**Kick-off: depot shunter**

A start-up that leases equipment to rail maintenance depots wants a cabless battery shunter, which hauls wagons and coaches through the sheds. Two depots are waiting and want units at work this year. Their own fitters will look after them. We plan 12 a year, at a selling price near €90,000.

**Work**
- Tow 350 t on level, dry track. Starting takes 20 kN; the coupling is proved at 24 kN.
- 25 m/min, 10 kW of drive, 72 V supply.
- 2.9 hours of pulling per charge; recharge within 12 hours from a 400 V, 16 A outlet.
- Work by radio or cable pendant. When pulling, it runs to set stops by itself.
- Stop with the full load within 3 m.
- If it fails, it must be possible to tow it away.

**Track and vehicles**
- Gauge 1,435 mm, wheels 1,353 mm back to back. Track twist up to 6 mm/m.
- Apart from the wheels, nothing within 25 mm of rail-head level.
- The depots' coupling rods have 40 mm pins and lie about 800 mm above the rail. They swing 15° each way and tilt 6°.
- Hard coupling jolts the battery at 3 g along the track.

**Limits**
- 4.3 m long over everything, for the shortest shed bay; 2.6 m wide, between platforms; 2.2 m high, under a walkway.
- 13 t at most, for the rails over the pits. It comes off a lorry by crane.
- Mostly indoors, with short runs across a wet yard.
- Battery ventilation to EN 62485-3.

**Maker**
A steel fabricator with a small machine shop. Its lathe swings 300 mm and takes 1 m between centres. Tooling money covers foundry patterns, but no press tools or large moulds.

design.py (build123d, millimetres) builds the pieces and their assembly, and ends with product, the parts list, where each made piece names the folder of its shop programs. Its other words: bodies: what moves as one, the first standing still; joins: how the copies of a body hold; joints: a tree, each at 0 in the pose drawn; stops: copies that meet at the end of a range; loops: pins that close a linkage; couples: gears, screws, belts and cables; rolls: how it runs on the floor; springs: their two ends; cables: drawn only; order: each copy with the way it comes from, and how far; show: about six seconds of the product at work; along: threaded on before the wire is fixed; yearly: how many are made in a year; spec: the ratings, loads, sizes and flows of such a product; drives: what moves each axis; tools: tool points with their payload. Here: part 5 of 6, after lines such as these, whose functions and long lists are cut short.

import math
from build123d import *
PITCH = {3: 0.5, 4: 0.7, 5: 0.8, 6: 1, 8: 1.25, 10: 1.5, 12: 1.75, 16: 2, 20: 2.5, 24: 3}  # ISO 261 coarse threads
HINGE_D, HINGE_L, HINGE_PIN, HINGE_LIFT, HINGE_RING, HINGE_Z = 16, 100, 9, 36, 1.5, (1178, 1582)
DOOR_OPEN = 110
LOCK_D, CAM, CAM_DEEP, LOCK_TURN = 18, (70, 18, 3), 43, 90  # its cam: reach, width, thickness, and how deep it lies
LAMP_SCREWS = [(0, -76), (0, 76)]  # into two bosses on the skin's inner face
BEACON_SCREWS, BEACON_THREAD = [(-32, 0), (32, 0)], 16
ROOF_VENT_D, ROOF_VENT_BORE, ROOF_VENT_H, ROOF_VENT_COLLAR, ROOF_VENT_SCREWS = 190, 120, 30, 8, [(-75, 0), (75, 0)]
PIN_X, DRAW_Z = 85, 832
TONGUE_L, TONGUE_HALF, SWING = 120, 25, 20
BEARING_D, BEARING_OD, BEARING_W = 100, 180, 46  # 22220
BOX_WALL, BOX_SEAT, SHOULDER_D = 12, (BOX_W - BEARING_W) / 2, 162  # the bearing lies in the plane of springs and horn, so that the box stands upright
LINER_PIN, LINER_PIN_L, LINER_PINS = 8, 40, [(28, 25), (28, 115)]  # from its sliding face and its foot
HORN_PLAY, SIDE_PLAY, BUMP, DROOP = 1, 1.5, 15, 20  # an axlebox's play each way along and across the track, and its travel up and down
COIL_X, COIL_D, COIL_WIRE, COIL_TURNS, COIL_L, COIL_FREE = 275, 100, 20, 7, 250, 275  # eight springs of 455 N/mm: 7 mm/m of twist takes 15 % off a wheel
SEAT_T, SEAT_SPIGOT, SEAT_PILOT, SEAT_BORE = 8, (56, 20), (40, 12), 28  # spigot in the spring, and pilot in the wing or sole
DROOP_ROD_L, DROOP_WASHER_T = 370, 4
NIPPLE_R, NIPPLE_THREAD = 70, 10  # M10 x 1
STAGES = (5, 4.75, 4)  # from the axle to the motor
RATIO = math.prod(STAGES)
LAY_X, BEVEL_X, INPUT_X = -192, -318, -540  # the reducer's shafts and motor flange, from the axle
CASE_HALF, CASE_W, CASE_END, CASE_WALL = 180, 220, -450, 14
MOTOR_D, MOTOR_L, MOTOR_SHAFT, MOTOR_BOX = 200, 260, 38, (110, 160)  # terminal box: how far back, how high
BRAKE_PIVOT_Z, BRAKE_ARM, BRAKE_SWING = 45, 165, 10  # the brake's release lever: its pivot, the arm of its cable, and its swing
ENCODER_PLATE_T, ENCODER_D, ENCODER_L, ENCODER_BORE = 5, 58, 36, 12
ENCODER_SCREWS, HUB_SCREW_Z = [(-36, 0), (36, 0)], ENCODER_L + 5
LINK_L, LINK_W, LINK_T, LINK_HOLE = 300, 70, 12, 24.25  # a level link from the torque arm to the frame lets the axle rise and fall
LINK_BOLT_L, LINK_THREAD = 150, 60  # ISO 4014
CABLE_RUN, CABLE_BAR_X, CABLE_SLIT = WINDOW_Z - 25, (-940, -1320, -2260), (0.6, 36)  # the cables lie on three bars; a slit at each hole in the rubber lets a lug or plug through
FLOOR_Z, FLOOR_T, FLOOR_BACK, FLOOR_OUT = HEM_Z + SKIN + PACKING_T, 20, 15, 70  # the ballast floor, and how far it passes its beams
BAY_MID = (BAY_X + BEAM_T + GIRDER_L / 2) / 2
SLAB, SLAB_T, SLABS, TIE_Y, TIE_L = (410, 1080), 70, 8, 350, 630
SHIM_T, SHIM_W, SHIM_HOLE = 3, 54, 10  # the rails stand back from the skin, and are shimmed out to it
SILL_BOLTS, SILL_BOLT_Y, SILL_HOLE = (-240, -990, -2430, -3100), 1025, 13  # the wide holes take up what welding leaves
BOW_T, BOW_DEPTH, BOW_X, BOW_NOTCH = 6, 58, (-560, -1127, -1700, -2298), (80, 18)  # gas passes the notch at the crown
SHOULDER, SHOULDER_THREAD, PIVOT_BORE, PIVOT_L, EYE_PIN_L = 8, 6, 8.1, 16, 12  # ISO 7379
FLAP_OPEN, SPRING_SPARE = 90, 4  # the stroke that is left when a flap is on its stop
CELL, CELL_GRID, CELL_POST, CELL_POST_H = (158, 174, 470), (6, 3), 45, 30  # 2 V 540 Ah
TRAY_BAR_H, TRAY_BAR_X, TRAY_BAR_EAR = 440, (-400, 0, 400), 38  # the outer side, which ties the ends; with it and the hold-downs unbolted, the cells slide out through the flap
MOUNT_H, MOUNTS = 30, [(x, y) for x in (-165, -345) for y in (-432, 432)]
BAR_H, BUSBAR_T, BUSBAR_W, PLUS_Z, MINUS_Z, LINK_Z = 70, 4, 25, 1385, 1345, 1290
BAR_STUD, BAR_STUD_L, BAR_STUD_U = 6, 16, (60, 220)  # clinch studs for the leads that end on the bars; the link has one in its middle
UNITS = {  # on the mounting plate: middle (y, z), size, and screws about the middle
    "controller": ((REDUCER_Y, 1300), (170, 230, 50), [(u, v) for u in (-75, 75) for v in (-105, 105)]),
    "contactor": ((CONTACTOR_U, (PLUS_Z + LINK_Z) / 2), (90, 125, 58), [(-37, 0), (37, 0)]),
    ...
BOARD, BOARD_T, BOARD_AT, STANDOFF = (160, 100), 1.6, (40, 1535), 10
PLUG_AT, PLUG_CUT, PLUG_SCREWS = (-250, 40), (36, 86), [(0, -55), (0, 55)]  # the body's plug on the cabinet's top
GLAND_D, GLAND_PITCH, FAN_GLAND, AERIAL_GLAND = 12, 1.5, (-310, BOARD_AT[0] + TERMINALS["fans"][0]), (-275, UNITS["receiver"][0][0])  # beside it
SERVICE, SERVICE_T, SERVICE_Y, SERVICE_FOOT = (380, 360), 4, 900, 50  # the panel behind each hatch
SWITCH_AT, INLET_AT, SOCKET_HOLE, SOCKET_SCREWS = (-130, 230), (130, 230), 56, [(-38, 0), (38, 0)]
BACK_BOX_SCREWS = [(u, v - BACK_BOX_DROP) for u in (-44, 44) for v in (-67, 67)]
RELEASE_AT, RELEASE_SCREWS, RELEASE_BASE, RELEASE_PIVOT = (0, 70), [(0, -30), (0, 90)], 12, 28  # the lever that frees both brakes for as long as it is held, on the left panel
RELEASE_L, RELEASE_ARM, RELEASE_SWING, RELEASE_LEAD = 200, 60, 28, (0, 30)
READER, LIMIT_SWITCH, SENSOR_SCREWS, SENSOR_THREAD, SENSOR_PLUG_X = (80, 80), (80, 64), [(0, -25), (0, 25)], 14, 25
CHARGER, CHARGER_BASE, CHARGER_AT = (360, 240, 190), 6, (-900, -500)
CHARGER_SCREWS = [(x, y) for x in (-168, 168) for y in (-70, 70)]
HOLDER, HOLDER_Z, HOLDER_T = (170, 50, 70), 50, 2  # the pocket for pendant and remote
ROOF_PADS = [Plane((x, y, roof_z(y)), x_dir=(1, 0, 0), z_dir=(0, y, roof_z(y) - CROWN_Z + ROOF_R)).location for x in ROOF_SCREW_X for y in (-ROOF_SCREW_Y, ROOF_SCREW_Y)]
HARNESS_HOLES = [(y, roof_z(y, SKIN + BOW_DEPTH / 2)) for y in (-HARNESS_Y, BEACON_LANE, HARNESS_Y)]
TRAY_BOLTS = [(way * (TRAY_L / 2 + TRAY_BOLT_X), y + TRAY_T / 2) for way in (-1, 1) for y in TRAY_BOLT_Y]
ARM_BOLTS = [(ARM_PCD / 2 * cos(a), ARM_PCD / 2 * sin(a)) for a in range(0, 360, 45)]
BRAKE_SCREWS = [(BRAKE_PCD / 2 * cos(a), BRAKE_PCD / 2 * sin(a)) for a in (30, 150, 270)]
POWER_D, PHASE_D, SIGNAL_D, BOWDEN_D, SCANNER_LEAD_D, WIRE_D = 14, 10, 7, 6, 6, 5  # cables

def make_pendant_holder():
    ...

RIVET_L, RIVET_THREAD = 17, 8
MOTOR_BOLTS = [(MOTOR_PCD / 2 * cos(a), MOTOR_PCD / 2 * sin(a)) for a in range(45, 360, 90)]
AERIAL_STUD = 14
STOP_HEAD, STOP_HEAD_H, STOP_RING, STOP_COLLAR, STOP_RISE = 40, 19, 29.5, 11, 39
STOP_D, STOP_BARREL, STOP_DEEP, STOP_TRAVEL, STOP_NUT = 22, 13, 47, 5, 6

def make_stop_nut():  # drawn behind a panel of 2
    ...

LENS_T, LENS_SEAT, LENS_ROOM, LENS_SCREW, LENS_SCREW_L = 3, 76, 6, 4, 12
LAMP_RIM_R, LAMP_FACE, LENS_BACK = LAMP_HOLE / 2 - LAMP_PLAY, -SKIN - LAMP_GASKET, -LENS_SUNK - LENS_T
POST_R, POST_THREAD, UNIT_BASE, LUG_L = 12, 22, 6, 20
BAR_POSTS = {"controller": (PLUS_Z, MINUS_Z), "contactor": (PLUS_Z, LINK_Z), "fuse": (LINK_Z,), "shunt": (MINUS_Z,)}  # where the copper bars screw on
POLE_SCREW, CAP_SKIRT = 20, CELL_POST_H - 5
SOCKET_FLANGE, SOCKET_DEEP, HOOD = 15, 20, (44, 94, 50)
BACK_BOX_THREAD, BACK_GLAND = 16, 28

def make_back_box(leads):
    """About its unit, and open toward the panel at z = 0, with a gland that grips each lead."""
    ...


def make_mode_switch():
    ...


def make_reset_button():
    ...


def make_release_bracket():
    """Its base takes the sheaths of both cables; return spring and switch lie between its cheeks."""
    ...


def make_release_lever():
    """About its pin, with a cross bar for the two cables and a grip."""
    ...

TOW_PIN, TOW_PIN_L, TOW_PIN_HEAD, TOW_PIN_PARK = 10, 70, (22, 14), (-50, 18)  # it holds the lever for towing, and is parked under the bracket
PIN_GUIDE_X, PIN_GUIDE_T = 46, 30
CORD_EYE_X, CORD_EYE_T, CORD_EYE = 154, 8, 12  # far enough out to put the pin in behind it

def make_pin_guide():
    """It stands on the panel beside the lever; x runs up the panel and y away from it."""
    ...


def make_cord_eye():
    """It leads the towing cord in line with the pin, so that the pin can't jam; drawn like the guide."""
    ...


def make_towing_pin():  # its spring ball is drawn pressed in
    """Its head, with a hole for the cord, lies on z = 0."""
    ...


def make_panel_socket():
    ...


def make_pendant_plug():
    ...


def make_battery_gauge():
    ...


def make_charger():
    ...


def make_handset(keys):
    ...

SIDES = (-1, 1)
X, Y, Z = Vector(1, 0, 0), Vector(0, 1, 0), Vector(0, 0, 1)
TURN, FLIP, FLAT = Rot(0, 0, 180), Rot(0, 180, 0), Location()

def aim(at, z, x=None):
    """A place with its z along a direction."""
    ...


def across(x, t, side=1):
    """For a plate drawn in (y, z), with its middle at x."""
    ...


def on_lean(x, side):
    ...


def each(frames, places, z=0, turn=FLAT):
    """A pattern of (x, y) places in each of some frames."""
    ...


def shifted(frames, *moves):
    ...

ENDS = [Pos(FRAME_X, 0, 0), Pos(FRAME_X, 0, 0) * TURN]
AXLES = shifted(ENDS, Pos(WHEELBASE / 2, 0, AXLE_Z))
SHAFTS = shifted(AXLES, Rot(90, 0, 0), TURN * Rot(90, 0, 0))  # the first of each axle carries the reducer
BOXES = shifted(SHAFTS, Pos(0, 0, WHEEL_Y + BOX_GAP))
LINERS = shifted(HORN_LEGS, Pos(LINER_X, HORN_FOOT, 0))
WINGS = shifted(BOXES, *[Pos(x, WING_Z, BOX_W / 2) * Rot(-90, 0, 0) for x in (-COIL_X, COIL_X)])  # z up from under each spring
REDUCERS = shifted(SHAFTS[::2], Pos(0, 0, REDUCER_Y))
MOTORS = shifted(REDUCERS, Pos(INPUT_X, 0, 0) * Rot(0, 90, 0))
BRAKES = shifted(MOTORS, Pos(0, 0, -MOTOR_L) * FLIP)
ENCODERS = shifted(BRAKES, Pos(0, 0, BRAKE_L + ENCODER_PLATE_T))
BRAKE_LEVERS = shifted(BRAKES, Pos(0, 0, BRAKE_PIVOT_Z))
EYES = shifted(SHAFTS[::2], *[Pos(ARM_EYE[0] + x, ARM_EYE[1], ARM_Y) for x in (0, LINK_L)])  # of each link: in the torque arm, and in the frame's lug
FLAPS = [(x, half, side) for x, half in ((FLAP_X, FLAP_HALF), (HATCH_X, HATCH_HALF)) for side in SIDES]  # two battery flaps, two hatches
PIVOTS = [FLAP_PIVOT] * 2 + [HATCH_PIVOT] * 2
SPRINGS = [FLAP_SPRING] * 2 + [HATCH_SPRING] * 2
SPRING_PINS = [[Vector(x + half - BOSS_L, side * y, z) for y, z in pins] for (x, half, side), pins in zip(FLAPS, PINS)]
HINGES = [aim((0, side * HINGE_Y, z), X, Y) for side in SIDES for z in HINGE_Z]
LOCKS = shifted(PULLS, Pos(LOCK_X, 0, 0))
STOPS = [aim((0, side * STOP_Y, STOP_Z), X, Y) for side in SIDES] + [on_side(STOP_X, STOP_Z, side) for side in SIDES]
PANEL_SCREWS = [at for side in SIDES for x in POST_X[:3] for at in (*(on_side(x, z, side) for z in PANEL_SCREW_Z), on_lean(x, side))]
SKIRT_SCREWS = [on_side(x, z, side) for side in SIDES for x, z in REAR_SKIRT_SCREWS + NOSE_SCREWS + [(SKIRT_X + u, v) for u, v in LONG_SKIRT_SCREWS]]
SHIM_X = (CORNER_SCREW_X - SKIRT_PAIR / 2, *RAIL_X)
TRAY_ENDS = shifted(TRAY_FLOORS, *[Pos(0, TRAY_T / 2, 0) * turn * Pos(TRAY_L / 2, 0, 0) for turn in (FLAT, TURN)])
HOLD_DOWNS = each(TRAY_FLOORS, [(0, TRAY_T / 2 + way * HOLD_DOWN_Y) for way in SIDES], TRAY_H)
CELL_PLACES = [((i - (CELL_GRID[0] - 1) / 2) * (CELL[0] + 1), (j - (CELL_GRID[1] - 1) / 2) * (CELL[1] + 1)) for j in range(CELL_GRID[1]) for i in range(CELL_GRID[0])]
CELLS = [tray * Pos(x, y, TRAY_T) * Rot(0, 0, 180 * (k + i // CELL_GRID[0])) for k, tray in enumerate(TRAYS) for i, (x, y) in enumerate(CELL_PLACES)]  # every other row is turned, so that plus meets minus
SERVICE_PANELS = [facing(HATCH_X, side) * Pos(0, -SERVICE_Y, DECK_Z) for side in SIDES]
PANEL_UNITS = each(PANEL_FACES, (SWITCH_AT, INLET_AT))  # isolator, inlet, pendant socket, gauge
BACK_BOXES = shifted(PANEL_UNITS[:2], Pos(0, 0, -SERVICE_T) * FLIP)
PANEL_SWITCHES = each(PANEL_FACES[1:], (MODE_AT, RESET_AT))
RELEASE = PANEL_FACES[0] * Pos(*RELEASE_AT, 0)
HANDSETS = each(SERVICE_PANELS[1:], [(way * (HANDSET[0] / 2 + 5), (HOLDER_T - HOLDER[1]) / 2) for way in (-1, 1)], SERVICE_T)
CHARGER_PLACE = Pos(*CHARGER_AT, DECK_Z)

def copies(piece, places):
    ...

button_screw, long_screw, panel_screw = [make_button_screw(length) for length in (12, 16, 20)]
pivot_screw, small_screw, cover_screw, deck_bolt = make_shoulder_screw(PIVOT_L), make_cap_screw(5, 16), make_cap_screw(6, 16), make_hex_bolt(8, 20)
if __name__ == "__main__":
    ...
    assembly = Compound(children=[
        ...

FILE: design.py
        BACK_BOXES[0] * make_back_box((POWER_D, POWER_D)),  # Isolator box-1
        BACK_BOXES[1] * make_back_box((PHASE_D, WIRE_D)),  # Inlet box-1
        *copies(small_screw, each(PANEL_UNITS[:2], BACK_BOX_SCREWS)),  # Box screw
        RELEASE * make_release_bracket(),  # Release bracket-1
        RELEASE * Pos(0, 0, RELEASE_PIVOT) * make_release_lever(),  # Release lever-1
        RELEASE * across(PIN_GUIDE_X, PIN_GUIDE_T) * make_pin_guide(),  # Pin guide-1
        RELEASE * across(CORD_EYE_X, CORD_EYE_T) * make_cord_eye(),  # Cord eye-1
        RELEASE * aim((PIN_GUIDE_X + PIN_GUIDE_T / 2, *TOW_PIN_PARK), X) * make_towing_pin(),  # Towing pin-1
        *copies(cover_screw, each([RELEASE], RELEASE_SCREWS, -SERVICE_T, FLIP)),  # Release screw
        PANEL_UNITS[2] * make_panel_socket(),  # Pendant socket-1
        PANEL_UNITS[2] * make_pendant_plug(),  # Pendant plug-1
        PANEL_UNITS[3] * make_battery_gauge(),  # Battery gauge-1
        PANEL_SWITCHES[0] * make_mode_switch(),  # Mode switch-1
        PANEL_SWITCHES[1] * make_reset_button(),  # Reset button-1
        *copies(make_stop_nut(), shifted(PANEL_SWITCHES, Pos(0, 0, 2 - SERVICE_T))),  # Switch nut
        CHARGER_PLACE * make_charger(),  # Charger-1
        *copies(long_screw, each([CHARGER_PLACE], CHARGER_SCREWS, CHARGER_BASE)),  # Charger screw
        SERVICE_PANELS[1] * Pos(0, 0, HOLDER_Z) * make_pendant_holder(),  # Pendant holder-1
        HANDSETS[0] * make_handset(6),  # Pendant-1
        HANDSETS[1] * make_handset(8),  # Radio remote-1
    ])


# ================================================================ the product
WHITE, FRAME_GREY, BAR_GREY, CABINET_GREY = "#e9ebee paint", "#3f444b paint", "#2f3a3a paint", "#c9ccc8 paint"
S235, S355, DC01 = "mild steel S235", "structural steel S355", "steel DC01"


def made(material, finish, *names):
    return {name: {"folder": name.lower().replace(" ", "_").replace("-", "_"), "material": material, "finish": finish} for name in names}


def standard(size, *names):
    return {name: {"bought": size} for name in names}


def part(sold_as, material, finish, grams, *threads, **more):
    return {"bought": sold_as, "material": material, "finish": finish, "grams": grams, **({"threads": list(threads)} if threads else {}), **more}


def thread(d, start, end, male=False, pitch=None):
    return {"male": male, "d": d, "pitch": pitch or PITCH[d], "from": list(start), "to": list(end)}


def tapped(d, places, start, end):
    return [thread(d, (x, y, start), (x, y, end)) for x, y in places]


def bar_threads(name):
    return tapped(8, [(0, z - UNITS[name][0][1]) for z in BAR_POSTS[name]], BAR_H, BAR_H - 12)


def c(name, *numbers):
    return [f"{name}-{k}" for k in numbers]


def batch(name, count, k=0):
    """The k-th lot of so many copies."""
    return c(name, *range(k * count + 1, (k + 1) * count + 1))


def unit(number, *names):
    return [f"{name}-{number}" for name in names]


def point(frame, x=0, y=0, z=0):
    return (frame * Pos(x, y, z)).position


def way(frame, x=0, y=0, z=1):
    return point(frame, x, y, z) - frame.position


def listed(v):
    return [round(a, 4) + 0.0 for a in v]


REDUCER = "bevel-helical gearbox, axle-hung, 95:1, 6000 N m, 120 hollow shaft"
MOTOR = "brushless DC traction motor 72 V 5 kW, 1500 rpm, 32 N m, Hall sensors, flange 300, shaft 38 x 80, with plug"
BRAKE = "spring-applied brake 32 N m, 24 V 40 W, bore 25, with flange, release lever and plug"
ENCODER = "incremental encoder 58, 12 mm hollow shaft, 1024 pulses, 24 V, with plug"
BEARING = "spherical roller bearing 22220, 100 x 180 x 46"
HINGE = "weld-on bullet hinge 16 x 100, 90 kg a pair"
STOP = "emergency stop button 22 mm, 40 mm head, twist release, 2 NC"
LAMP = "round LED marker lamp 100 mm, recessed, for mounting behind a panel, with its gasket and plug, 24 V 3 W"
BEACON_NAME = "LED warning beacon with sounder, 100 mm, red, with its gasket, 24 V 10 W"
CONNECTOR = "industrial connector, 16 poles, 16 A, keyed, with hood"
BIG_SPRING, SMALL_SPRING = "gas spring with eyes 8/18, stroke 200, length 485, 700 N", "gas spring with eyes 8/18, stroke 80, length 245, 300 N"
PIVOT_SCREW, EYE_SCREW = [part(f"shoulder screw 8 x {length}, M6, ISO 7379, 12.9", "alloy steel 12.9", "blackened steel", grams, thread(6, (0, 0, 0), (0, 0, -11), True)) for length, grams in ((PIVOT_L, 13.5), (EYE_PIN_L, 11.9))]
PENDANT_CONNECTOR = "round connector, 14 poles, keyed, 24 V, panel socket and plug"
PANEL_THREADS = tapped(5, SOCKET_SCREWS, 0, SOCKET_FLANGE)
BUSH = "rubber-metal bush 24 x 70 x 70, 15 kN radial"
LOCKING_PULL = "snap-in recessed pull 120 x 34 with finger lip and cam lock, cam 70, keyed alike"
COOLER = "heat sink 150 x 200 x 68 with guarded fan 24 V 7 W, 0.1 K/W"
HAND_LEVER = "hold-to-run hand lever for two cables, 28 mm pull, spring return, no latch, with a two-pole switch"
READ_HEAD = "RFID read head 24 V 3 W, IP67, range 150, with plug"
END_LIMIT = "bistable magnet limit switch 24 V 1 A, NC, IP67, range 120, with plug"
LASER_SCANNER = "safety laser scanner 24 V 7 W, PL d, protective field 4 m, two safe outputs, with plug"
SENSOR_THREADS = tapped(5, SENSOR_SCREWS, 0, -SENSOR_THREAD)
BOX_THREADS, SWITCH_THREAD = tapped(5, BACK_BOX_SCREWS, 0, BACK_BOX_THREAD), thread(STOP_D, (0, 0, -STOP_BARREL), (0, 0, -0.5), True, 1.5)
POLE_THREAD = thread(10, (0, 0, 0), (0, 0, -POLE_SCREW), True)

PIECES = {
    **made(S235, FRAME_GREY, "Girder sole", "Girder web", "Girder cap", "Diaphragm", "Spring cap", "End beam", "Bay beam", "Middle beam", "Cable bar", "Torque lug", "Ballast floor", "Outrigger", "Corner rail", "Skirt rail", "Deck"),
    **made(S235, FRAME_GREY, "Ballast slab", "Bay cover", "Torque arm", "Spring seat", "Battery tray", "Tray end", "Tray rib", "Tray bar", "Hold-down"),
    "Ballast floor": {**made(S235, FRAME_GREY, "Ballast floor")["Ballast floor"], "threads": tapped(20, [(BAY_MID, -TIE_Y), (BAY_MID, TIE_Y)], 0, FLOOR_T)},
    **made("alloy steel 42CrMo4", "bright steel", "Wheel shaft"),
    **made("alloy steel 42CrMo4", "dark grey steel", "Wheel"),  # in its casting grade, ZG42CrMo
    **made("steel C45", FRAME_GREY, "Axle sleeve"),
    **made("ductile iron", FRAME_GREY, "Axlebox"),
    **made("spring steel", "black paint", "Axle spring"),
    **made(S235, "zinc steel", "End cover", "Encoder plate"),
    **made("galvanised steel DX51D", "zinc steel", "Skirt shim"),
    **made("stainless steel 304", "stainless steel", "Sensor shelf"),
    **made("aluminium 6061-T6", "aluminium", "Mounting plate"),
    **made("foam", "black rubber", "Sink gasket", "Hold-down pad"),
    **made("rubber EPDM", "black rubber", "Beam grommet", "Gland plate"),
    **made("PC", "clear", "Cabinet cover"),
    **made(S355, FRAME_GREY, "Horn plate", "Horn gusset", "Torque link", "Bracket plate"),
    **made("acetal (POM)", "black plastic", "Horn liner"),
    **made(S355, WHITE, "Bracket lug", "Bracket cheek", "Bracket gusset"),
    "Pin keeper": {"folder": "bracket_cheek", "material": S355, "finish": WHITE},
    **made(S355, BAR_GREY, "Drawbar"),
    **made("phosphor bronze", "bronze", "Drawbar bush"),
    **made("alloy steel 42CrMo4", "blackened steel", "Drawbar pin"),
    **made("steel C45", "blackened steel", "Drawbar spacer", "Pin collar"),
    **made(S235, WHITE, "Sill", "Post", "Lean post", "Cant rail", "Flap jamb", "Hatch jamb", "Weld boss", "End sill", "Header", "Door post", "Roof bow", "Front bow", "Nose tie", "Nose rib", "Roof pad"),
    **made(S235, WHITE, "Notch frame", "Door brace", "Door check", "Check pin", "Flap rib", "Hatch rib", "Flap brace"),
    **made(DC01, WHITE, "Nose side left", "Nose side right", "Nose skin", "Nose roof", "Roof", "Gable", "End panel", "End skirt", "Door", "Battery flap", "Hatch", "Pendant hatch"),
    **made(DC01, WHITE, "Long skirt", *(f"{kind} {side}" for kind in ("Rear panel", "Front panel", "Rear skirt") for side in ("left", "right"))),
    **made(DC01, "#0c0c0e paint", "Vent grille"),
    **made(DC01, CABINET_GREY, "Cabinet", "Cabinet side", "Pendant holder"),
    **made(S235, CABINET_GREY, "Service panel", "Control panel", "Pin guide", "Cord eye"),
    **made("copper", "copper", "Busbar", "Fuse link"),
    **made("FR4", "green", "Relay board"),
    # screws in tapped metal go in with threadlocker, which isn't drawn
    **dict.fromkeys(("Wall screw", "Panel screw"), {"bought": "ISO7380 M8x20", "finish": WHITE}),
    "Skirt screw": {"bought": "ISO7380 M8x16", "finish": WHITE},
    **standard("ISO7380 M8x12", "Roof screw", "End skirt screw", "Cabinet screw", "Deck screw"),
    **standard("ISO7380 M8x16", "Foot screw", "Bay screw", "Charger screw", "Bar screw"),
    **standard("ISO4017 M8x16", "Tray bolt", "Tray rib bolt"),
    **standard("ISO4017 M8x20", "Sill bolt", "Tray bar bolt", "Shelf bolt"),
    **standard("ISO4017 M8x60", "Hold-down bolt"),
    **standard("ISO4017 M12x30", "Cover bolt", "Motor bolt"),
    **standard("ISO4017 M16x50", "Arm bolt"),
    **standard("ISO4017 M24x90", "Bracket bolt"),
    **standard("ISO4026 M4x6", "Hub screw"),
    **standard("ISO4762 M3x6", "Board screw"),
    **standard("ISO4762 M4x10", "Encoder screw", "Catch screw"),
    **standard("ISO4762 M5x16", "Unit screw", "Sink screw", "Beacon screw", "Vent screw", "Socket screw", "Box screw", "Reader screw", "Limit screw", "Scanner screw"),
    **standard("ISO4762 M6x10", "Earth screw"),
    **standard("ISO4762 M6x16", "Cover screw", "Release screw", "Lamp screw"),
    **standard("ISO4762 M6x20", "Plate screw"),
    **standard("ISO4762 M6x80", "Brake screw"),
    **standard("ISO4035 M12x1.5", "Gland nut", "Aerial nut"),
    **standard("ISO4032 M6", "Stud nut"),
    **standard("ISO4032 M20", "Jam nut"),
    **standard("ISO7040 M8", "Hold-down nut"),
    **standard("ISO7040 M20", "Tie nut", "Droop nut"),
    **standard("ISO7040 M24", "Arm nut", "Bracket nut"),
    **standard("ISO7089 M20", "Tie washer"),
    **standard(f"ROD M20x{TIE_L}", "Tie rod"),
    **standard(f"ROD M20x{DROOP_ROD_L}", "Droop rod"),
    **standard("GLAND M12", "Cable gland", "Beam gland"),
    **standard(f"STUD M6x{BAR_STUD_L}", "Bar stud"),
    "Bar washer": part("spring lock washer M8, DIN 127 B, 8.1 x 14.8 x 2", "zinc steel", "zinc steel", 1.6),
    "Stud washer": part("spring lock washer M6, DIN 127 B, 6.1 x 11.8 x 1.6", "zinc steel", "zinc steel", 0.8),
    "Arm pin": part(f"hexagon bolt with plain shank ISO 4014 M24 x {LINK_BOLT_L}, 8.8", "bolt steel 23MnB4", "zinc steel", 640, thread(24, (0, 0, LINK_THREAD - LINK_BOLT_L), (0, 0, -LINK_BOLT_L), True)),
    "Droop washer": part("large or penny washer ISO7093 M20, 60 x 4, zinc steel", "zinc steel", "zinc steel", 77),
    **dict.fromkeys(("Sill washer", "Foot washer", "Shelf washer", "Tray washer"), part("thick washer DIN 7349 M8, 21 x 4, zinc steel", "zinc steel", "zinc steel", 9)),
    **dict.fromkeys(("Pivot screw", "Stay screw"), PIVOT_SCREW),
    "Spring screw": EYE_SCREW,
    "Rivet nut": part("blind rivet nut M8, countersunk head, sheet 1.5-4.5, steel", "zinc steel", "zinc steel", 5.5, thread(8, (0, 0, RIVET_THREAD - RIVET_L), (0, 0, -RIVET_L))),
    "Cover washer": part("large or penny washer ISO7093 M6, 18 x 1.6, zinc steel", "zinc steel", "zinc steel", 2.8),
    "Cross pin": part("slotted spring pin ISO 8752 10 x 80", "spring steel", "bright steel", 30),
    "Liner pin": part("slotted spring pin ISO 8752 8 x 40, heavy duty, 42.76 kN", "spring steel", "bright steel", 8.9),
    "Tube plug": part("ribbed insert for square tube 40 x 40, wall 3 to 5", "LDPE", "black plastic", 8),
    "Reducer key": part("parallel key DIN6885 A 32 x 18 x 200", "steel C45", "bright steel", 873),
    "Wheel key": part("parallel key DIN6885 A 32 x 18 x 110", "steel C45", "bright steel", 466),
    "Sleeve key": part("parallel key DIN6885 A 28 x 16 x 140", "steel C45", "bright steel", 471),
    "Motor key": part("parallel key DIN6885 A 10 x 8 x 70", "steel C45", "bright steel", 43),
    "Brake key": part("parallel key DIN6885 A 8 x 7 x 25", "steel C45", "bright steel", 10),
    "Bearing circlip": part("shaft circlip DIN 471 100 x 3, groove 96.5 x 3.15", "spring steel", "blackened steel", 51),
    "Axlebox seal": part("V-ring axial shaft seal VA-120, for shafts of 115 to 125, fitted width 10.5, nbr", "rubber", "black rubber", 25),
    "Grease nipple": part("grease nipple M10x1, DIN 71412 A, straight", "zinc steel", "zinc steel", 6, thread(NIPPLE_THREAD, (0, 0, -5.5), (0, 0, 0), True, 1)),
    "Bearing outer ring": part(BEARING, "bearing steel 100Cr6", "ground steel", 1750),
    "Bearing inner ring": part(BEARING, "bearing steel 100Cr6", "ground steel", 3150),
    "Arm bush": part(BUSH, "steel and rubber", "black rubber", 380),
    "Bush sleeve": part(BUSH, "steel C45", "zinc steel", 440),
    "Reducer case": part(REDUCER, "cast iron", "#5b7c99 paint", 108000, *tapped(16, ARM_BOLTS, -CASE_W / 2, 30 - CASE_W / 2), *(thread(12, (INPUT_X, y, z), (INPUT_X + 22, y, z)) for y, z in MOTOR_BOLTS)),
    "Reducer output": part(REDUCER, "case-hardening steel 16MnCr5", "ground steel", 39000),
    "Reducer lay shaft": part(REDUCER, "case-hardening steel 16MnCr5", "ground steel", 15500),
    "Reducer bevel shaft": part(REDUCER, "case-hardening steel 16MnCr5", "ground steel", 6000),
    "Reducer input": part(REDUCER, "case-hardening steel 16MnCr5", "ground steel", 2600),
    "Motor housing": part(MOTOR, "aluminium A356", "#b8bcc0 paint", 14000, *tapped(6, BRAKE_SCREWS, -MOTOR_L, 15 - MOTOR_L)),
    "Motor stator": part(MOTOR, "electrical steel and copper", "copper", 21000),
    "Motor rotor": part(MOTOR, "steel and magnets", "ground steel", 12500),
    "Motor plug": part(MOTOR, "aluminium A380", "grey paint", 450),
    "Brake body": part(BRAKE, S235, "zinc steel", 3900),
    "Brake plate": part(BRAKE, S235, "dark grey steel", 957),
    "Brake disc": part(BRAKE, "steel hub, aluminium disc with linings", "black plastic", 415),
    "Brake lever": part(BRAKE, S235, "zinc steel", 210),
    "Brake plug": part(BRAKE, "pa6", "black plastic", 18),
    "Encoder body": part(ENCODER, "aluminium", "black paint", 220),
    "Encoder hub": part(ENCODER, "stainless steel 304", "bright steel", 75, thread(4, (ENCODER_BORE / 2 + 0.5, 0, HUB_SCREW_Z), (12.8, 0, HUB_SCREW_Z))),
    "Encoder plug": part(ENCODER, "pa6", "black plastic", 18),
    "Tag reader": part(READ_HEAD, "PBT-GF30", "yellow plastic", 380, *SENSOR_THREADS),
    "Reader plug": part(READ_HEAD, "pa6", "black plastic", 18),
    "Limit switch": part(END_LIMIT, "aluminium", "grey paint", 420, *SENSOR_THREADS),
    "Limit plug": part(END_LIMIT, "pa6", "black plastic", 18),
    "Scanner base": part(LASER_SCANNER, "aluminium A380", "yellow paint", 950),
    "Scanner head": part(LASER_SCANNER, "PC", "black plastic", 200),
    "Scanner plug": part(LASER_SCANNER, "pa6", "black plastic", 18),
    "Release bracket": part(HAND_LEVER, S235, "zinc steel", 720, *tapped(6, RELEASE_SCREWS, 0, RELEASE_BASE)),
    "Release lever": part(HAND_LEVER, "steel with a plastic grip", "red paint", 380),
    "Towing pin": part("detent pin 10 x 70 with spring ball, its head pierced for a cord", "stainless steel 304", "stainless steel", 79),
    "Hinge pin half": part(HINGE, S235, "#c4c7cb paint", 94),
    "Hinge ring": part(HINGE, "brass", "brass", 1.75),
    "Hinge socket half": part(HINGE, S235, "#c4c7cb paint", 57),
    "Pull": part(LOCKING_PULL, "PA6-GF30", "#b4b6ba plastic", 58),
    "Pull lock": part(LOCKING_PULL, "zinc die-cast, with a zinc steel cam", "chrome", 105),
    "Roof vent": part("low mushroom roof vent 190, bore 120, with its gasket", "ASA", "white plastic", 105, *tapped(5, ROOF_VENT_SCREWS, 0, BEACON_THREAD)),
    "Grommet": part("push-in rubber cable bushing for a 20 mm hole, bore 15, 6 mm panel", "rubber", "black rubber", 2.5),
    "Door catch": part("magnetic catch 60 x 28, 4 kg", "ABS", "white plastic", 45),
    "Flap spring tube": part(BIG_SPRING, S235, "black paint", 158),
    "Flap spring rod": part(BIG_SPRING, "steel C35", "chrome", 115),
    "Hatch spring tube": part(SMALL_SPRING, S235, "black paint", 95),
    "Hatch spring rod": part(SMALL_SPRING, "steel C35", "chrome", 65),
    "Stop button body": part(STOP, "zinc", "chrome", 30, SWITCH_THREAD),
    "Stop button head": part(STOP, "pa6", "#d3232e plastic", 14),
    "Stop button nut": part(STOP, "pa6", "grey plastic", 4, thread(STOP_D, (0, 0, -2 - STOP_NUT), (0, 0, -2), pitch=1.5)),
    "Stop button contacts": part(STOP, "pa6", "grey plastic", 28),
    "Lamp housing": part(LAMP, "aluminium A380", "black paint", 330, thread(LENS_SCREW, (0, 0, LENS_BACK), (0, 0, LENS_BACK - LENS_SCREW_L))),
    "Lamp lens": part(LAMP, "PC", "#dfe1e4 plastic", 19),
    "Lens screw": part(LAMP, "stainless steel 304", "blackened steel", 2, thread(LENS_SCREW, (0, 0, 0), (0, 0, -LENS_SCREW_L), True)),
    "Lamp plug": part(LAMP, "pa6", "black plastic", 18),
    "Lamp gasket": part(LAMP, "rubber EPDM", "black rubber", 12),
    "Beacon base": part(BEACON_NAME, "ASA", "white plastic", 260, *tapped(5, BEACON_SCREWS, 0, BEACON_THREAD)),
    "Beacon dome": part(BEACON_NAME, "PC", "#d8201c plastic", 110),
    "Aerial": part("stub aerial 868 MHz, 90 high, through-hole M12, with its gasket and socket", "brass and TPU", "grey plastic", 35, thread(GLAND_D, (0, 0, 0), (0, 0, -AERIAL_STUD), True, GLAND_PITCH)),
    "Cell": part("lead-acid traction cell 2 V 540 Ah, maintenance-free", "lead and PP", "#1d1f22 plastic", 35500, *tapped(10, [(-CELL_POST, 0), (CELL_POST, 0)], CELL[2] + CELL_POST_H, CELL[2] + CELL_POST_H - POST_THREAD)),
    "Battery fuse": part("post-mounted fuse holder 80 V, two ways, with links of 315 A and 80 A", "PBT-GF30 and copper", "red plastic", 320),
    "Post bolt": part("insulated pole screw M10 x 20", "stainless steel and PP", "red plastic", 34, POLE_THREAD),
    "Post cap": part("insulated pole screw M10 x 20 with post cap", "stainless steel and PP", "black plastic", 44, POLE_THREAD),
    "Earth lug": part("insulated earth cable lug, 4 mm2, hole 6.4", "copper, tinned", "tin", 2.1),
    "Bar lug": part("insulated ring terminal 4 mm2, hole 6.4", "copper, tinned", "tin", 2.1),
    "Charge lug": part("bare ring terminal 16 mm2, M6", "copper, tinned", "tin", 4.9),
    "Cabinet mount": part("rubber buffer mount 40 x 30 M8, stud 23 mm and tapped hole", "rubber and steel", "black rubber", 87, thread(8, (0, 0, 0), (0, 0, -23), True), thread(8, (0, 0, MOUNT_H), (0, 0, MOUNT_H - 13))),
    "Motor controller": part("brushless motor controller 72 V, 100 A continuous, 200 A peak, CAN, with enable input and self-powered over-voltage protection", "aluminium", "black paint", 2800, *bar_threads("controller")),
    "Main contactor": part("DC contactor 80 V 400 A, coil 24 V 15 W, with mirror contact", "bakelite", "black plastic", 1300, *bar_threads("contactor")),
    "Main fuse": part("battery fuse 250 A 80 V in its holder", "bakelite", "#e4ddc8 plastic", 450, *bar_threads("fuse")),
    "Control fuse": part("cartridge fuse 10 A 125 V DC in its holder", "pa6", "grey plastic", 60),
    "Precharge relay": part("precharge module 80 V: relay with coil 24 V 2 W, and a resistor of 47 ohm 50 W", "aluminium", "aluminium", 190),
    "Safety relay": part("configurable safety relay 24 V 5 W, PL e, three two-channel inputs, contacts 6 A, with cross-short detection and monitored reset", "pa6", "yellow plastic", 560),
    "Heat sink": part(COOLER, "aluminium 6063-T6", "aluminium", 1700),
    "Sink fan": part(COOLER, "PBT-GF30", "black plastic", 280),
    "Current shunt": part("current shunt 400 A 60 mV on its base", "bakelite", "brass", 600, *bar_threads("shunt")),
    "Converter": part("DC/DC converter 72 V to 24 V, 300 W, current-limited", "aluminium", "aluminium", 750),
    "Logic controller": part("programmable controller 24 V 10 W, two encoder inputs, CAN", "ABS V0", "#4a5560 plastic", 450),
    "Radio receiver": part("radio remote receiver 24 V 5 W, with two stop contacts and an aerial socket", "pa6", "#e2621b plastic", 500),
    "Standoff": part("male-female hexagon standoff M3 x 10 + 6, 5.5 across flats, brass", "brass", "brass", 2.2, thread(3, (0, 0, -0.75), (0, 0, -6), True), thread(3, (0, 0, STANDOFF), (0, 0, STANDOFF - 6))),
    "Body socket": part(CONNECTOR, "aluminium A380", "grey paint", 190, *tapped(5, PLUG_SCREWS, 0, SOCKET_FLANGE)),
    "Body plug": part(CONNECTOR, "aluminium A380", "grey paint", 230),
    "Isolator": part("battery isolator switch 80 V 400 A", "pa6", "red plastic", 480, *PANEL_THREADS),
    "Charging inlet": part("panel inlet CEE 400 V 16 A, 5 poles", "pa6", "red plastic", 210, *PANEL_THREADS),
    "Isolator box": part("insulating back box 104 x 150 x 100, IP65, with gasket and two glands for 14 mm", "PC", "grey plastic", 330, *BOX_THREADS),
    "Inlet box": part("insulating back box 104 x 150 x 100, IP65, with gasket and glands for 10 and 5 mm", "PC", "grey plastic", 320, *BOX_THREADS),
    "Mode switch": part("key selector switch 22 mm, three positions, two poles, 24 V", "zinc and pa6", "chrome", 75, SWITCH_THREAD),
    "Reset button": part("push button 22 mm, 1 NO, 24 V", "zinc and pa6", "blue plastic", 50, SWITCH_THREAD),
    "Switch nut": part("ring nut M22 x 1.5 for panel switches", "pa6", "grey plastic", 4, thread(STOP_D, (0, 0, -2 - STOP_NUT), (0, 0, -2), pitch=1.5)),
    "Pendant socket": part(PENDANT_CONNECTOR, "aluminium A380", "grey paint", 210, *PANEL_THREADS),
    "Pendant plug": part(PENDANT_CONNECTOR, "aluminium A380", "grey paint", 90),
    "Battery gauge": part("state-of-charge display 24 V 1 W, fed and driven by the controller", "ABS", "black plastic", 160, *PANEL_THREADS),
    "Charger": part("on-board battery charger 400 V to 72 V 60 A, sealed IP65, fused, earthed case, with two interlock contacts", "aluminium", "#2c4f86 paint", 16000),
    "Pendant": part("push-button pendant, 6 keys and an emergency stop with 2 NC, 24 V", "ABS", "yellow plastic", 550),
    "Radio remote": part("radio remote handset, 8 keys and an emergency stop, with its own cells", "pa6", "#e2621b plastic", 280),
}

# ---------------------------------------------------------------- what moves
NAMES, HANDS = ("rear", "front"), ("left", "right")
FLAP_NAMES = [f"{hand} {kind}" for kind in ("flap", "hatch") for hand in HANDS]
FLAP_SKINS = [*batch("Battery flap", 2), "Hatch-1", "Pendant hatch-1"]
FLAP_RIBS = [batch(name, 2, k) for name in ("Flap rib", "Hatch rib") for k in range(2)]
FLAP_JAMBS = [batch(name, 2, k) for name in ("Flap jamb", "Hatch jamb") for k in range(2)]
TUBES, RODS = [batch(f"Flap spring {end}", 2) + batch(f"Hatch spring {end}", 2) for end in ("tube", "rod")]
BODIES, JOINTS, COUPLES, DRIVES, LOOPS, END_STOPS, COILS = {"frame": ["Deck-1"]}, [], [], [], [], [], []
BOX_NAMES = [f"{NAMES[k // 2]} {HANDS[at.position.Y > 0]} axlebox" for k, at in enumerate(BOXES)]


def joint(name, kind, at, axis, copies, on="frame", **more):
    BODIES[name] = copies
    JOINTS.append({"name": name, "type": kind, "on": on, "moves": name, "at": listed(at), "axis": listed(axis), **more})


joint("brake release", "hinge", point(RELEASE, z=RELEASE_PIVOT), way(RELEASE, 1, 0, 0), ["Release lever-1"], range=[0, RELEASE_SWING], holds_by="hand")  # let go, it springs back and both brakes close

for k, name in enumerate(NAMES):
    n = k + 1
    link, drive, axle, lay, bevel, rotor, lever = (f"{name} {what}" for what in ("link", "drive", "axle", "lay shaft", "bevel shaft", "rotor", "brake lever"))
    case = unit(n, "Reducer case", "Torque arm", "Motor housing", "Motor stator", "Motor plug", "Brake body", "Brake plate", "Brake plug", "Encoder plate", "Encoder body", "Encoder plug")
    screws = batch("Arm bolt", len(ARM_BOLTS), k) + batch("Motor bolt", 4, k) + batch("Brake screw", 3, k) + batch("Encoder screw", 2, k)
    links, turning = [[copy for kind in kinds for copy in batch(kind, 2, k)] for kinds in (("Torque link", "Arm pin", "Arm nut", "Bush sleeve"), ("Wheel shaft", "Wheel", "Wheel key", "Sleeve key", "Axlebox seal", "Bearing inner ring", "Bearing circlip"))]
    joint(link, "hinge", EYES[2 * k + 1].position, way(ENDS[k], 0, 1, 0), links, range=[math.trunc(10 * math.degrees(lift / LINK_L)) / 10 for lift in (-DROOP, BUMP)])
    joint(drive, "hinge", EYES[2 * k].position, Y, [*case, *screws, f"Arm bush-{2 * k + 1}"], on=link)
    joint(axle, "hinge", AXLES[k].position, Y, turning + unit(n, "Axle sleeve", "Reducer key", "Reducer output"), on=drive)
    joint(lay, "hinge", point(REDUCERS[k], LAY_X), Y, c("Reducer lay shaft", n), on=drive)
    joint(bevel, "hinge", point(REDUCERS[k], BEVEL_X), Y, c("Reducer bevel shaft", n), on=drive)
    joint(rotor, "hinge", MOTORS[k].position, X, unit(n, "Motor rotor", "Reducer input", "Motor key", "Brake key", "Brake disc", "Encoder hub", "Hub screw"), on=drive)
    joint(lever, "hinge", BRAKE_LEVERS[k].position, way(BRAKES[k], 1, 0, 0), c("Brake lever", n), on=drive, range=[0, BRAKE_SWING])
    COUPLES.append({"follows": lever, "drive": "brake release", "ratio": BRAKE_SWING / RELEASE_SWING, "cable": True})
    train = [(axle, "output"), (lay, "lay shaft"), (bevel, "bevel shaft"), (rotor, "input")]
    for (slow, wheel), (fast, pinion), ratio in zip(train, train[1:], STAGES):
        COUPLES.append({"follows": fast, "drive": slow, "ratio": -ratio, "between": [f"Reducer {pinion}-{n}", f"Reducer {wheel}-{n}"], "unit": True})
    # 32 N m x 95 x 0.92 at the axle, twice that for starting; 1500 rpm at the motor is 25 m/min
    DRIVES.append({"joint": axle, "by": [f"Motor stator-{n}", f"Motor rotor-{n}"], "rated": 2800, "peak": 5600, "speed": round(1500 * 6 / RATIO), "brake": True})

for k, box in enumerate(BOX_NAMES):
    n, middle = k + 1, point(BOXES[k], z=BOX_SEAT + BEARING_W / 2)
    joint(box, "slide", middle, Z, unit(n, "Axlebox", "Bearing outer ring", "End cover", "Grease nipple") + batch("Cover bolt", 4, k) + batch("Spring seat", 2, k), range=[-DROOP, BUMP])
    LOOPS.append({"between": [f"{NAMES[k // 2]} axle", box], "at": listed(middle), "axis": listed(Y)})
    END_STOPS += [{"joint": box, "at": BUMP, "between": [f"Axlebox-{n}", f"Horn plate-{n}"]}, {"joint": box, "at": -DROOP, "between": [f"Axlebox-{n}", f"Droop washer-{2 * n}"]}]
    COILS += [{"copy": f"Axle spring-{i + 1}", "from": ["frame", listed(point(WINGS[i], z=SEAT_T + COIL_L))], "to": [box, listed(point(WINGS[i], z=SEAT_T))]} for i in (2 * k, 2 * k + 1)]

joint("drawbar", "hinge", (PIN_X, 0, DRAW_Z), Z, ["Drawbar-1", "Drawbar bush-1", "Drawbar spacer-1"], range=[-SWING, SWING])
END_STOPS += [{"joint": "drawbar", "at": -side * SWING, "between": ["Drawbar-1", f"Bracket cheek-{k + 1}"]} for k, side in enumerate(SIDES)]

for k, (side, hand) in enumerate(zip(SIDES, HANDS)):
    n, door = k + 1, f"{hand} door"
    leaf = [f"Door-{n}", *batch("Door brace", 4, k), f"Door check-{n}", f"Pull-{n + 4}", *batch("Hinge socket half", 2, k)]
    joint(door, "hinge", point(HINGES[2 * k], z=HINGE_D / 2), Z * side, leaf, range=[0, DOOR_OPEN], holds_by=[f"Door catch-{n}", f"Door-{n}"])
    END_STOPS += [{"joint": door, "at": 0, "between": [f"Door-{n}", "End sill-1"]}, {"joint": door, "at": DOOR_OPEN, "between": [f"Door check-{n}", f"Check pin-{n}"]}]

for k, (name, (x, _, side), (y, z), (upper, lower), (length, stroke)) in enumerate(zip(FLAP_NAMES, FLAPS, PIVOTS, SPRING_PINS, SPRINGS)):
    leaf = [FLAP_SKINS[k], *FLAP_RIBS[k], f"Pull-{k + 1}", f"Spring screw-{2 * k + 1}"] + ([f"Flap brace-{k + 1}", *batch("Vent grille", 4, k)] if k < 2 else [])
    out = length - (upper - lower).length
    joint(name, "hinge", (x, side * y, z), X * side, leaf, range=[0, FLAP_OPEN], holds_by=[TUBES[k], RODS[k]])  # it is the gas between these two that holds it open and, past centre, shut
    joint(f"{name} spring", "hinge", upper - X * EYE_PIN_L / 2, X, [TUBES[k]], on=name)
    joint(f"{name} rod", "slide", lower - X * EYE_PIN_L / 2, -Z, [RODS[k]], on=f"{name} spring", range=[round(out - stroke, 2), round(out, 2)])
    LOOPS.append({"between": [f"{name} rod", "frame"], "at": listed(lower - X * EYE_PIN_L / 2), "axis": listed(X)})
    END_STOPS += [{"joint": name, "at": 0, "between": [FLAP_SKINS[k], f"Sill-{k % 2 + 1}"]}, {"joint": name, "at": FLAP_OPEN, "between": [FLAP_RIBS[k][0], f"Stay screw-{2 * k + 1}"]}]

for k, name in enumerate([*FLAP_NAMES, "left door", "right door"]):  # a flap's cam turns down into the sill, and a door's up behind the header
    joint(f"{name} lock", "hinge", LOCKS[k].position, way(LOCKS[k]) * (1 if k < 4 else -1), c("Pull lock", k + 1), on=name, range=[0, LOCK_TURN])

for k, at in enumerate(STOPS):
    joint(f"stop button {k + 1}", "slide", point(at, z=STOP_RISE), -way(at), c("Stop button head", k + 1), range=[0, STOP_TRAVEL])

for name, at in zip(("Pendant", "Radio remote"), HANDSETS):
    joint(name.lower(), "slide", at.position, Z, c(name, 1), range=[0, HOLDER_Z + HOLDER[2]], loose=True)

# ---------------------------------------------------------------- joins: the welds are MAG fillets, stitched on sheet
JOINS = []


def join(how, piece, *others):
    JOINS.extend([piece, other, how] for other in others)


BOW_NAMES = [*batch("Roof bow", len(BOW_X)), "Front bow-1"]
GIRDER_BOXES = [[k for k, at in enumerate(BOXES) if at.position.Y * side > 0] for side in SIDES]
HORNS = [[copy for k in boxes for copy in (f"Horn plate-{k + 1}", *batch("Spring cap", 2, k))] for boxes in GIRDER_BOXES]
HORN_RIBS = [[copy for k in boxes for copy in batch("Horn gusset", 4, k)] for boxes in GIRDER_BOXES]
for k, hand in enumerate(HANDS):
    n = k + 1
    sole, cap, webs, sill, cant = f"Girder sole-{n}", f"Girder cap-{n}", batch("Girder web", 2, k), f"Sill-{n}", f"Cant rail-{n}"
    inner_web, outer_web = webs[::-1] if k == 0 else webs
    outriggers, posts, leans = batch("Outrigger", 6, k), batch("Post", 4, k), batch("Lean post", 4, k)
    join("weld", sole, *webs, *batch("Diaphragm", 2, k), *HORNS[k], *HORN_RIBS[k], *batch("End beam", 2))
    join("weld", cap, *webs, "Deck-1")
    join("weld", inner_web, *batch("Bay beam", 2), "Middle beam-1", *batch("Cable bar", len(CABLE_BAR_X)), *batch("End beam", 2))
    join("weld", outer_web, *outriggers[1:], *batch("End beam", 2), *batch("Diaphragm", 2, k))
    join("weld", "End beam-1", outriggers[0])
    join("weld", "Deck-1", f"End beam-{n}")
    join("weld", f"Ballast floor-{n}", f"End beam-{n}", f"Bay beam-{n}")
    join("weld", f"Bay beam-{n}", f"Torque lug-{n}")
    for outrigger, skirt_rail in zip(outriggers, [f"Corner rail-{n}", *batch("Skirt rail", 5, k)]):
        join("weld", outrigger, skirt_rail, "Deck-1")
    join("weld", f"Bracket lug-{n}", "Bracket plate-1", *batch("Bracket gusset", 2, k))
    join("weld", "Bracket plate-1", f"Bracket cheek-{n}", *batch("Bracket gusset", 2, k))
    join("weld", sill, *posts, *FLAP_JAMBS[k], *FLAP_JAMBS[k + 2], f"Nose side {hand}-1")
    for post, lean in zip(posts, leans):
        join("weld", lean, post, cant)
    join("weld", cant, *FLAP_JAMBS[k], *BOW_NAMES, "Roof-1", *c("Roof pad", n, n + 2))
    for i, nut in enumerate(batch("Rivet nut", 9, k)):
        join("crimp", nut, (leans if i % 3 == 2 else posts)[i // 3])  # its neck is upset behind the tube's wall
    join("crimp", f"Rivet nut-{len(PANEL_SCREWS) + n}", "End sill-1")
    join("weld", "End sill-1", posts[0], f"Door post-{n}", f"Check pin-{n}")
    join("weld", "Header-1", leans[0], f"Door post-{n}")
    join("weld", f"Nose side {hand}-1", posts[3], "Nose tie-1", "Nose skin-1", "Nose roof-1")
    join("weld", f"Nose rib-{n}", "Nose tie-1", "Nose skin-1")
    join("weld", f"End panel-{n}", f"Door post-{n}", posts[0], "Gable-1", *batch("Hinge pin half", 2, k))
    braces = batch("Door brace", 4, k)
    join("weld", f"Door-{n}", *braces, f"Door check-{n}", *batch("Hinge socket half", 2, k))
    join("weld", braces[0], braces[1], braces[3], f"Door check-{n}")
    join("weld", braces[2], braces[1], braces[3])
    join("snap", f"Door-{n}", f"Pull-{n + 4}")
    join("weld", f"Flap brace-{n}", f"Battery flap-{n}", *FLAP_RIBS[k])
    join("glue", f"Battery flap-{n}", *batch("Vent grille", 4, k))  # after painting
    join("weld", f"Battery tray-{n}", *batch("Tray end", 2, k))
    for cell in batch("Cell", len(CELL_PLACES), k):
        join("rests", cell, f"Battery tray-{n}")
    join("weld", "Cabinet-1", f"Cabinet side-{n}")
    join("press", f"Torque arm-{n}", f"Arm bush-{2 * k + 1}")
    join("press", f"Torque lug-{n}", f"Arm bush-{2 * k + 2}")
    join("glue", "Cabinet-1", f"Sink gasket-{n}")
for k in range(4):
    join("weld", FLAP_SKINS[k], *FLAP_RIBS[k])
    join("snap", FLAP_SKINS[k], f"Pull-{k + 1}")
    join("weld", FLAP_JAMBS[k][0], f"Weld boss-{k + 1}")
    join("weld", f"Tray end-{k + 1}", f"Tray rib-{k + 1}")
    join("glue", f"Hold-down-{k + 1}", f"Hold-down pad-{k + 1}")
    join("press", f"Hold-down-{k + 1}", *batch("Tube plug", 2, k))
    join("press", f"Wheel shaft-{k + 1}", f"Wheel-{k + 1}", f"Axle sleeve-{k // 2 + 1}", f"Bearing inner ring-{k + 1}")  # sleeve and ring go on warm
    join("snap", f"Wheel shaft-{k + 1}", f"Bearing circlip-{k + 1}")
    join("press", f"Wheel shaft-{k + 1}", f"Axlebox seal-{k + 1}")  # stretched over its seat
    join("weld", f"Horn plate-{k + 1}", *batch("Horn gusset", 4, k))
    join("press", f"Horn plate-{k + 1}", *batch("Liner pin", 2 * len(LINER_PINS), k))
for k, bow in enumerate(BOW_NAMES):
    join("snap", bow, *batch("Grommet", len(HARNESS_HOLES), k))
join("glue", "Bay beam-1", "Beam grommet-1")
join("glue", "Middle beam-1", "Beam grommet-2")
join("glue", "Bay beam-2", "Beam grommet-3")
join("weld", "Roof-1", "Gable-1", "Nose roof-1", "Front bow-1", *batch("Roof pad", len(ROOF_PADS)))
join("weld", "Nose roof-1", "Nose skin-1")
join("weld", "End skirt-1", "Notch frame-1")
PLATE_BOSSES, COVER_BOSSES = c("Weld boss", *range(5, 9)), c("Weld boss", *range(9, 15))
join("weld", "Cabinet-1", *PLATE_BOSSES, *COVER_BOSSES)
join("weld", "Service panel-1", "Weld boss-15", "Pin guide-1", "Cord eye-1")
join("snap", "Pin guide-1", "Towing pin-1")
SIDE_PANELS, PANEL_BOSSES = [f"{end} panel {hand}-1" for end in ("Rear", "Front") for hand in HANDS], [c("Weld boss", n, n + 1) for n in range(16, 24, 2)]  # in the order of the lamps
for panel, bosses in zip(SIDE_PANELS, PANEL_BOSSES):
    join("weld", panel, *bosses)
join("glue", "Cabinet-1", "Gland plate-1")
join("weld", "Control panel-1", "Pendant holder-1")
join("weld", "Bracket lug-2", "Pin keeper-1")
join("press", "Busbar-1", "Bar stud-1")
join("press", "Busbar-2", *c("Bar stud", 2, 4))
join("press", "Fuse link-1", "Bar stud-3")
join("press", "Drawbar-1", "Drawbar bush-1")
join("press", "Cross pin-1", "Drawbar pin-1")


# ---------------------------------------------------------------- order of assembly
def put(what, way_in=None, travel=60):
    return {"put": [what] if isinstance(what, str) else what, **({"from": listed(way_in), "travel": travel} if way_in else {})}


def lead(what, *moves):
    """A way in of several straight moves, given from the place outward."""
    return {**put(what), "path": [listed(move) for move in moves]}


def group(name, *steps):
    return {"group": name, "steps": list(steps)}


def girder_steps(k):
    webs, out = batch("Girder web", 2, k), Y * SIDES[k]
    inner_web, outer_web = webs[::-1] if k == 0 else webs
    return group(f"{HANDS[k]} girder", put(f"Girder sole-{k + 1}"), put(outer_web, Z), put(batch("Diaphragm", 2, k), -out, 300), put(inner_web, -out, 100), put(f"Girder cap-{k + 1}", Z), put(HORNS[k], -Z), put(HORN_RIBS[k], -Z, 240))


def drive_steps(k):
    n, back, inward = k + 1, -way(MOTORS[k]), -way(REDUCERS[k])
    motor = group(
        f"{NAMES[k]} motor",
        put(unit(n, "Motor housing", "Motor stator", "Motor rotor", "Motor plug")),
        put(unit(n, "Brake key", "Motor key"), Z, 200),
        put(unit(n, "Brake body", "Brake plate", "Brake disc", "Brake lever", "Brake plug"), back, 120),
        put(f"Encoder plate-{n}", back),
        put(batch("Brake screw", 3, k), back, 100),
        put(unit(n, "Encoder body", "Encoder hub", "Encoder plug"), back),
        put(batch("Encoder screw", 2, k), back),
        put(f"Hub screw-{n}", way(ENCODERS[k], 1, 0, 0)),
    )
    return [motor, group(
        f"{NAMES[k]} drive",
        put(unit(n, "Reducer case", "Reducer output", "Reducer lay shaft", "Reducer bevel shaft", "Reducer input")),
        put(f"Torque arm-{n}", inward),
        put(unit(2 * k + 1, "Arm bush", "Bush sleeve"), -inward, 80),
        put(batch("Arm bolt", len(ARM_BOLTS), k), inward, 70),
        put(f"@{NAMES[k]} motor", back, 100),
        put(batch("Motor bolt", 4, k), back),
    )]


def wheel_steps(k):
    """One shaft with its wheel and axlebox."""
    n, out = k + 1, way(SHAFTS[k])
    steps = [put(what, out, 150) for what in (f"Axlebox seal-{n}", f"Axlebox-{n}", unit(n, "Bearing outer ring", "Bearing inner ring"), f"Bearing circlip-{n}", f"End cover-{n}")]
    steps.append(put([*batch("Cover bolt", 4, k), f"Grease nipple-{n}"], out))
    if k % 2 == 0:
        steps += [put(f"Reducer key-{k // 2 + 1}", Z, 100), put(f"@{NAMES[k // 2]} drive", -out, 500)]
    return group(f"wheel {n}", put(f"Wheel shaft-{n}"), put(f"Wheel key-{n}", Z, 100), put(f"Wheel-{n}", out, 260), *steps, put(f"Sleeve key-{n}", Z, 100))


def liner_steps(k):
    """The liners go on the painted horn."""
    liners = [put(f"Horn liner-{i + 1}", way(LINERS[i], -1, 0, 0)) for i in (2 * k, 2 * k + 1)]
    return [*liners, put(batch("Liner pin", 2 * len(LINER_PINS), k), way(BOXES[k]))]


def wheelset_steps(k):
    n, out = k + 1, way(SHAFTS[2 * k + 1])
    springs = [put(batch(name, 4, k), Z) for name in ("Spring seat", "Axle spring")]
    wheelset = group(f"{NAMES[k]} wheelset", put(f"@wheel {2 * k + 1}"), put(f"Axle sleeve-{n}", out, 200), put(f"@wheel {2 * k + 2}", out, 200), *springs)
    fit = [put(unit(2 * n, "Arm bush", "Bush sleeve"), -out, 80), *(put(batch(name, 4, k), -Z, 400) for name in ("Droop rod", "Jam nut")), put(f"@{NAMES[k]} wheelset", -Z, 800), *(put(batch(f"Droop {name}", 4, k), -Z) for name in ("washer", "nut"))]
    fit += [lead(batch("Torque link", 2, k), Z * 100, out * 200, way(ENDS[k], -350, 0, 0), Z * -600), put(batch("Arm pin", 2, k), out, 160), lead(batch("Arm nut", 2, k), out * -65, way(ENDS[k], -150, 0, 0), Z * 90)]
    return [*drive_steps(k), wheel_steps(2 * k), wheel_steps(2 * k + 1), wheelset, *liner_steps(2 * k), *liner_steps(2 * k + 1), *fit]


def tray_steps(k):
    ends = (2 * k, 2 * k + 1)
    welds = [put(f"Tray {name}-{i + 1}", way(TRAY_ENDS[i], 1, 0, 0), 90) for i in ends for name in ("end", "rib")]
    return [group(f"{HANDS[k]} tray", put(f"Battery tray-{k + 1}"), *welds), put(f"@{HANDS[k]} tray", Z)]


def hold_down_steps(n):
    plugs = [put(plug, way(HOLD_DOWNS[n - 1], end, 0, 0), 20) for plug, end in zip(batch("Tube plug", 2, n - 1), (-1, 1))]
    return [group(f"hold-down {n}", put(f"Hold-down-{n}"), put(f"Hold-down pad-{n}", -Z), *plugs), put(f"@hold-down {n}", Z)]


def side_frame_steps(k):
    n = k + 1
    uprights = batch("Post", 4, k) + FLAP_JAMBS[k] + FLAP_JAMBS[k + 2]
    return group(f"{HANDS[k]} side frame", put(f"Sill-{n}"), put(uprights, Z), put(c("Weld boss", n, n + 2), -X), put(batch("Lean post", 4, k), Z), put(f"Cant rail-{n}", Z))


def door_steps(k):
    n = k + 1
    steps = [put(f"@{HANDS[k]} door", X), *(put(unit(i, "Hinge pin half", "Hinge ring", "Hinge socket half"), X) for i in (2 * k + 1, 2 * k + 2))]
    return [*steps, put(f"Door check-{n}", -X, 150)]


def flap_steps(k):
    out, name = Y * FLAPS[k][2], FLAP_NAMES[k]
    extra = [put(f"Flap brace-{k + 1}", -out), put(batch("Vent grille", 4, k), -out)] if k < 2 else []
    leaf = group(name, put(FLAP_SKINS[k]), put(FLAP_RIBS[k], -out), *extra, put(unit(k + 1, "Pull", "Pull lock"), out))
    screws = [lead(unit(2 * k + i, "Pivot screw", "Stay screw"), X * end * 35, out * -150, X * end * -200, out * 400) for i, end in ((1, -1), (2, 1))]
    spring = [lead(what, X * -30, out * (-30 if k < 2 else -75), X * 180, out * 250) for what in ([TUBES[k], RODS[k]], batch("Spring screw", 2, k))]
    return [leaf, put(f"@{name}", out, 150), *screws, *spring]


def sill_steps(name, k):
    """The one in the nose is reached from the front panel's opening."""
    lot, out = batch(name, len(SILL_BOLTS), k), Y * SIDES[k] * 200
    return [lead(lot[:-1], Z * 40, out), lead(lot[-1], Z * 80, X * (SILL_BOLTS[-2] - SILL_BOLTS[-1]), out)]


def panel_steps(k):
    hand, out = HANDS[k], Y * SIDES[k]
    nuts, screws = [[put([s for i, s in enumerate(lot) if i % 3 < 2], out, 30), put(lot[2::3], way(on_lean(0, SIDES[k])), 30)] for lot in (batch("Rivet nut", 9, k), batch("Panel screw", 9, k))]
    panels = []
    for name, i in ((f"rear panel {hand}", k), (f"front panel {hand}", k + 2)):
        fitted = (PANEL_BOSSES[i], unit(i + 1, "Lamp housing", "Lamp lens", "Lens screw", "Lamp gasket", "Lamp plug"), batch("Lamp screw", len(LAMP_SCREWS), i))
        panels += [group(name, put(SIDE_PANELS[i]), *(put(what, -out, 100) for what in fitted)), put(f"@{name}", out, 100)]
    shims = batch("Skirt shim", len(SHIM_X), k)
    return [*nuts, *panels, *screws, put(shims[:-1], out), lead(shims[-1], X * SHIM_W, out * 60), put([f"Rear skirt {hand}-1", f"Long skirt-{k + 1}"], out), put(batch("Skirt screw", len(SKIRT_SCREWS) // 2, k), out, 30)]


ORDER = [
    girder_steps(0),
    girder_steps(1),
    put("@left girder"),
    put([*batch("Bay beam", 2), "Middle beam-1", *batch("Cable bar", len(CABLE_BAR_X))], Y, 100),
    put("@right girder", Y, 100),
    put("End beam-1", X),
    put("End beam-2", -X),
    put(batch("Ballast floor", 2), -Z),
    put("Torque lug-1", -X),
    put("Torque lug-2", X),
    *(step for k, side in enumerate(SIDES) for step in (put(batch("Outrigger", 6, k), Y * side, 100), put([f"Corner rail-{k + 1}", *batch("Skirt rail", 5, k)], Y * side))),
    put("Deck-1", Z),
    put(batch("Beam grommet", 2), -X),
    put("Beam grommet-3", X),
    *wheelset_steps(0),
    *wheelset_steps(1),
    group(
        "sensor shelf",
        put("Sensor shelf-1"),
        put(unit(1, "Tag reader", "Reader plug"), -Z),
        *(put(unit(n, "Limit switch", "Limit plug"), -Z) for n in (1, 2)),
        put([*batch("Reader screw", 2), *batch("Limit screw", 4)], Z, 30),
    ),
    lead("@sensor shelf", X * -17, Z * -250),
    *(lead(batch(f"Shelf {name}", 2), X * -100, Z * 900) for name in ("washer", "bolt")),
    put([*unit(1, "Scanner base", "Scanner head", "Scanner plug"), "Beam gland-1"], -X),
    put(batch("Scanner screw", 2), -X, 130),
    *(put(c("Ballast slab", k + 1, k + 1 + SLABS), Z, 950) for k in range(SLABS)),
    put(batch("Tie rod", 4), Z, 950),
    put(batch("Tie washer", 4), Z),
    put(batch("Tie nut", 4), Z),
    group("bracket", put("Bracket plate-1"), put(batch("Bracket cheek", 2), X), put(batch("Bracket lug", 2), X), put("Pin keeper-1", Z, 120), put(batch("Bracket gusset", 4), X, 240)),
    put("@bracket", X),
    put(batch("Bracket bolt", 8), X, 100),
    put(batch("Bracket nut", 8), -X, 50),
    group("end skirt", put("End skirt-1"), put("Notch frame-1", X), put(batch("Foot washer", 2), -X)),
    put("@end skirt", X, 280),
    put(batch("End skirt screw", 4), Z, 30),
    put(batch("Foot screw", 2), -Z, 30),
    put(batch("Bay cover", 2), Z),
    put(batch("Bay screw", 8), Z, 30),
    *tray_steps(0),
    *tray_steps(1),
    *(put(batch(f"Tray {name}", 2 * len(TRAY_BOLTS)), Z, 40) for name in ("washer", "bolt")),
    put(batch("Cell", len(CELLS)), Z, 500),
    put(batch("Tray bar", 2), Z, 500),
    put(batch("Tray bar bolt", 2 * len(TRAY_BAR_X)), Z, 40),
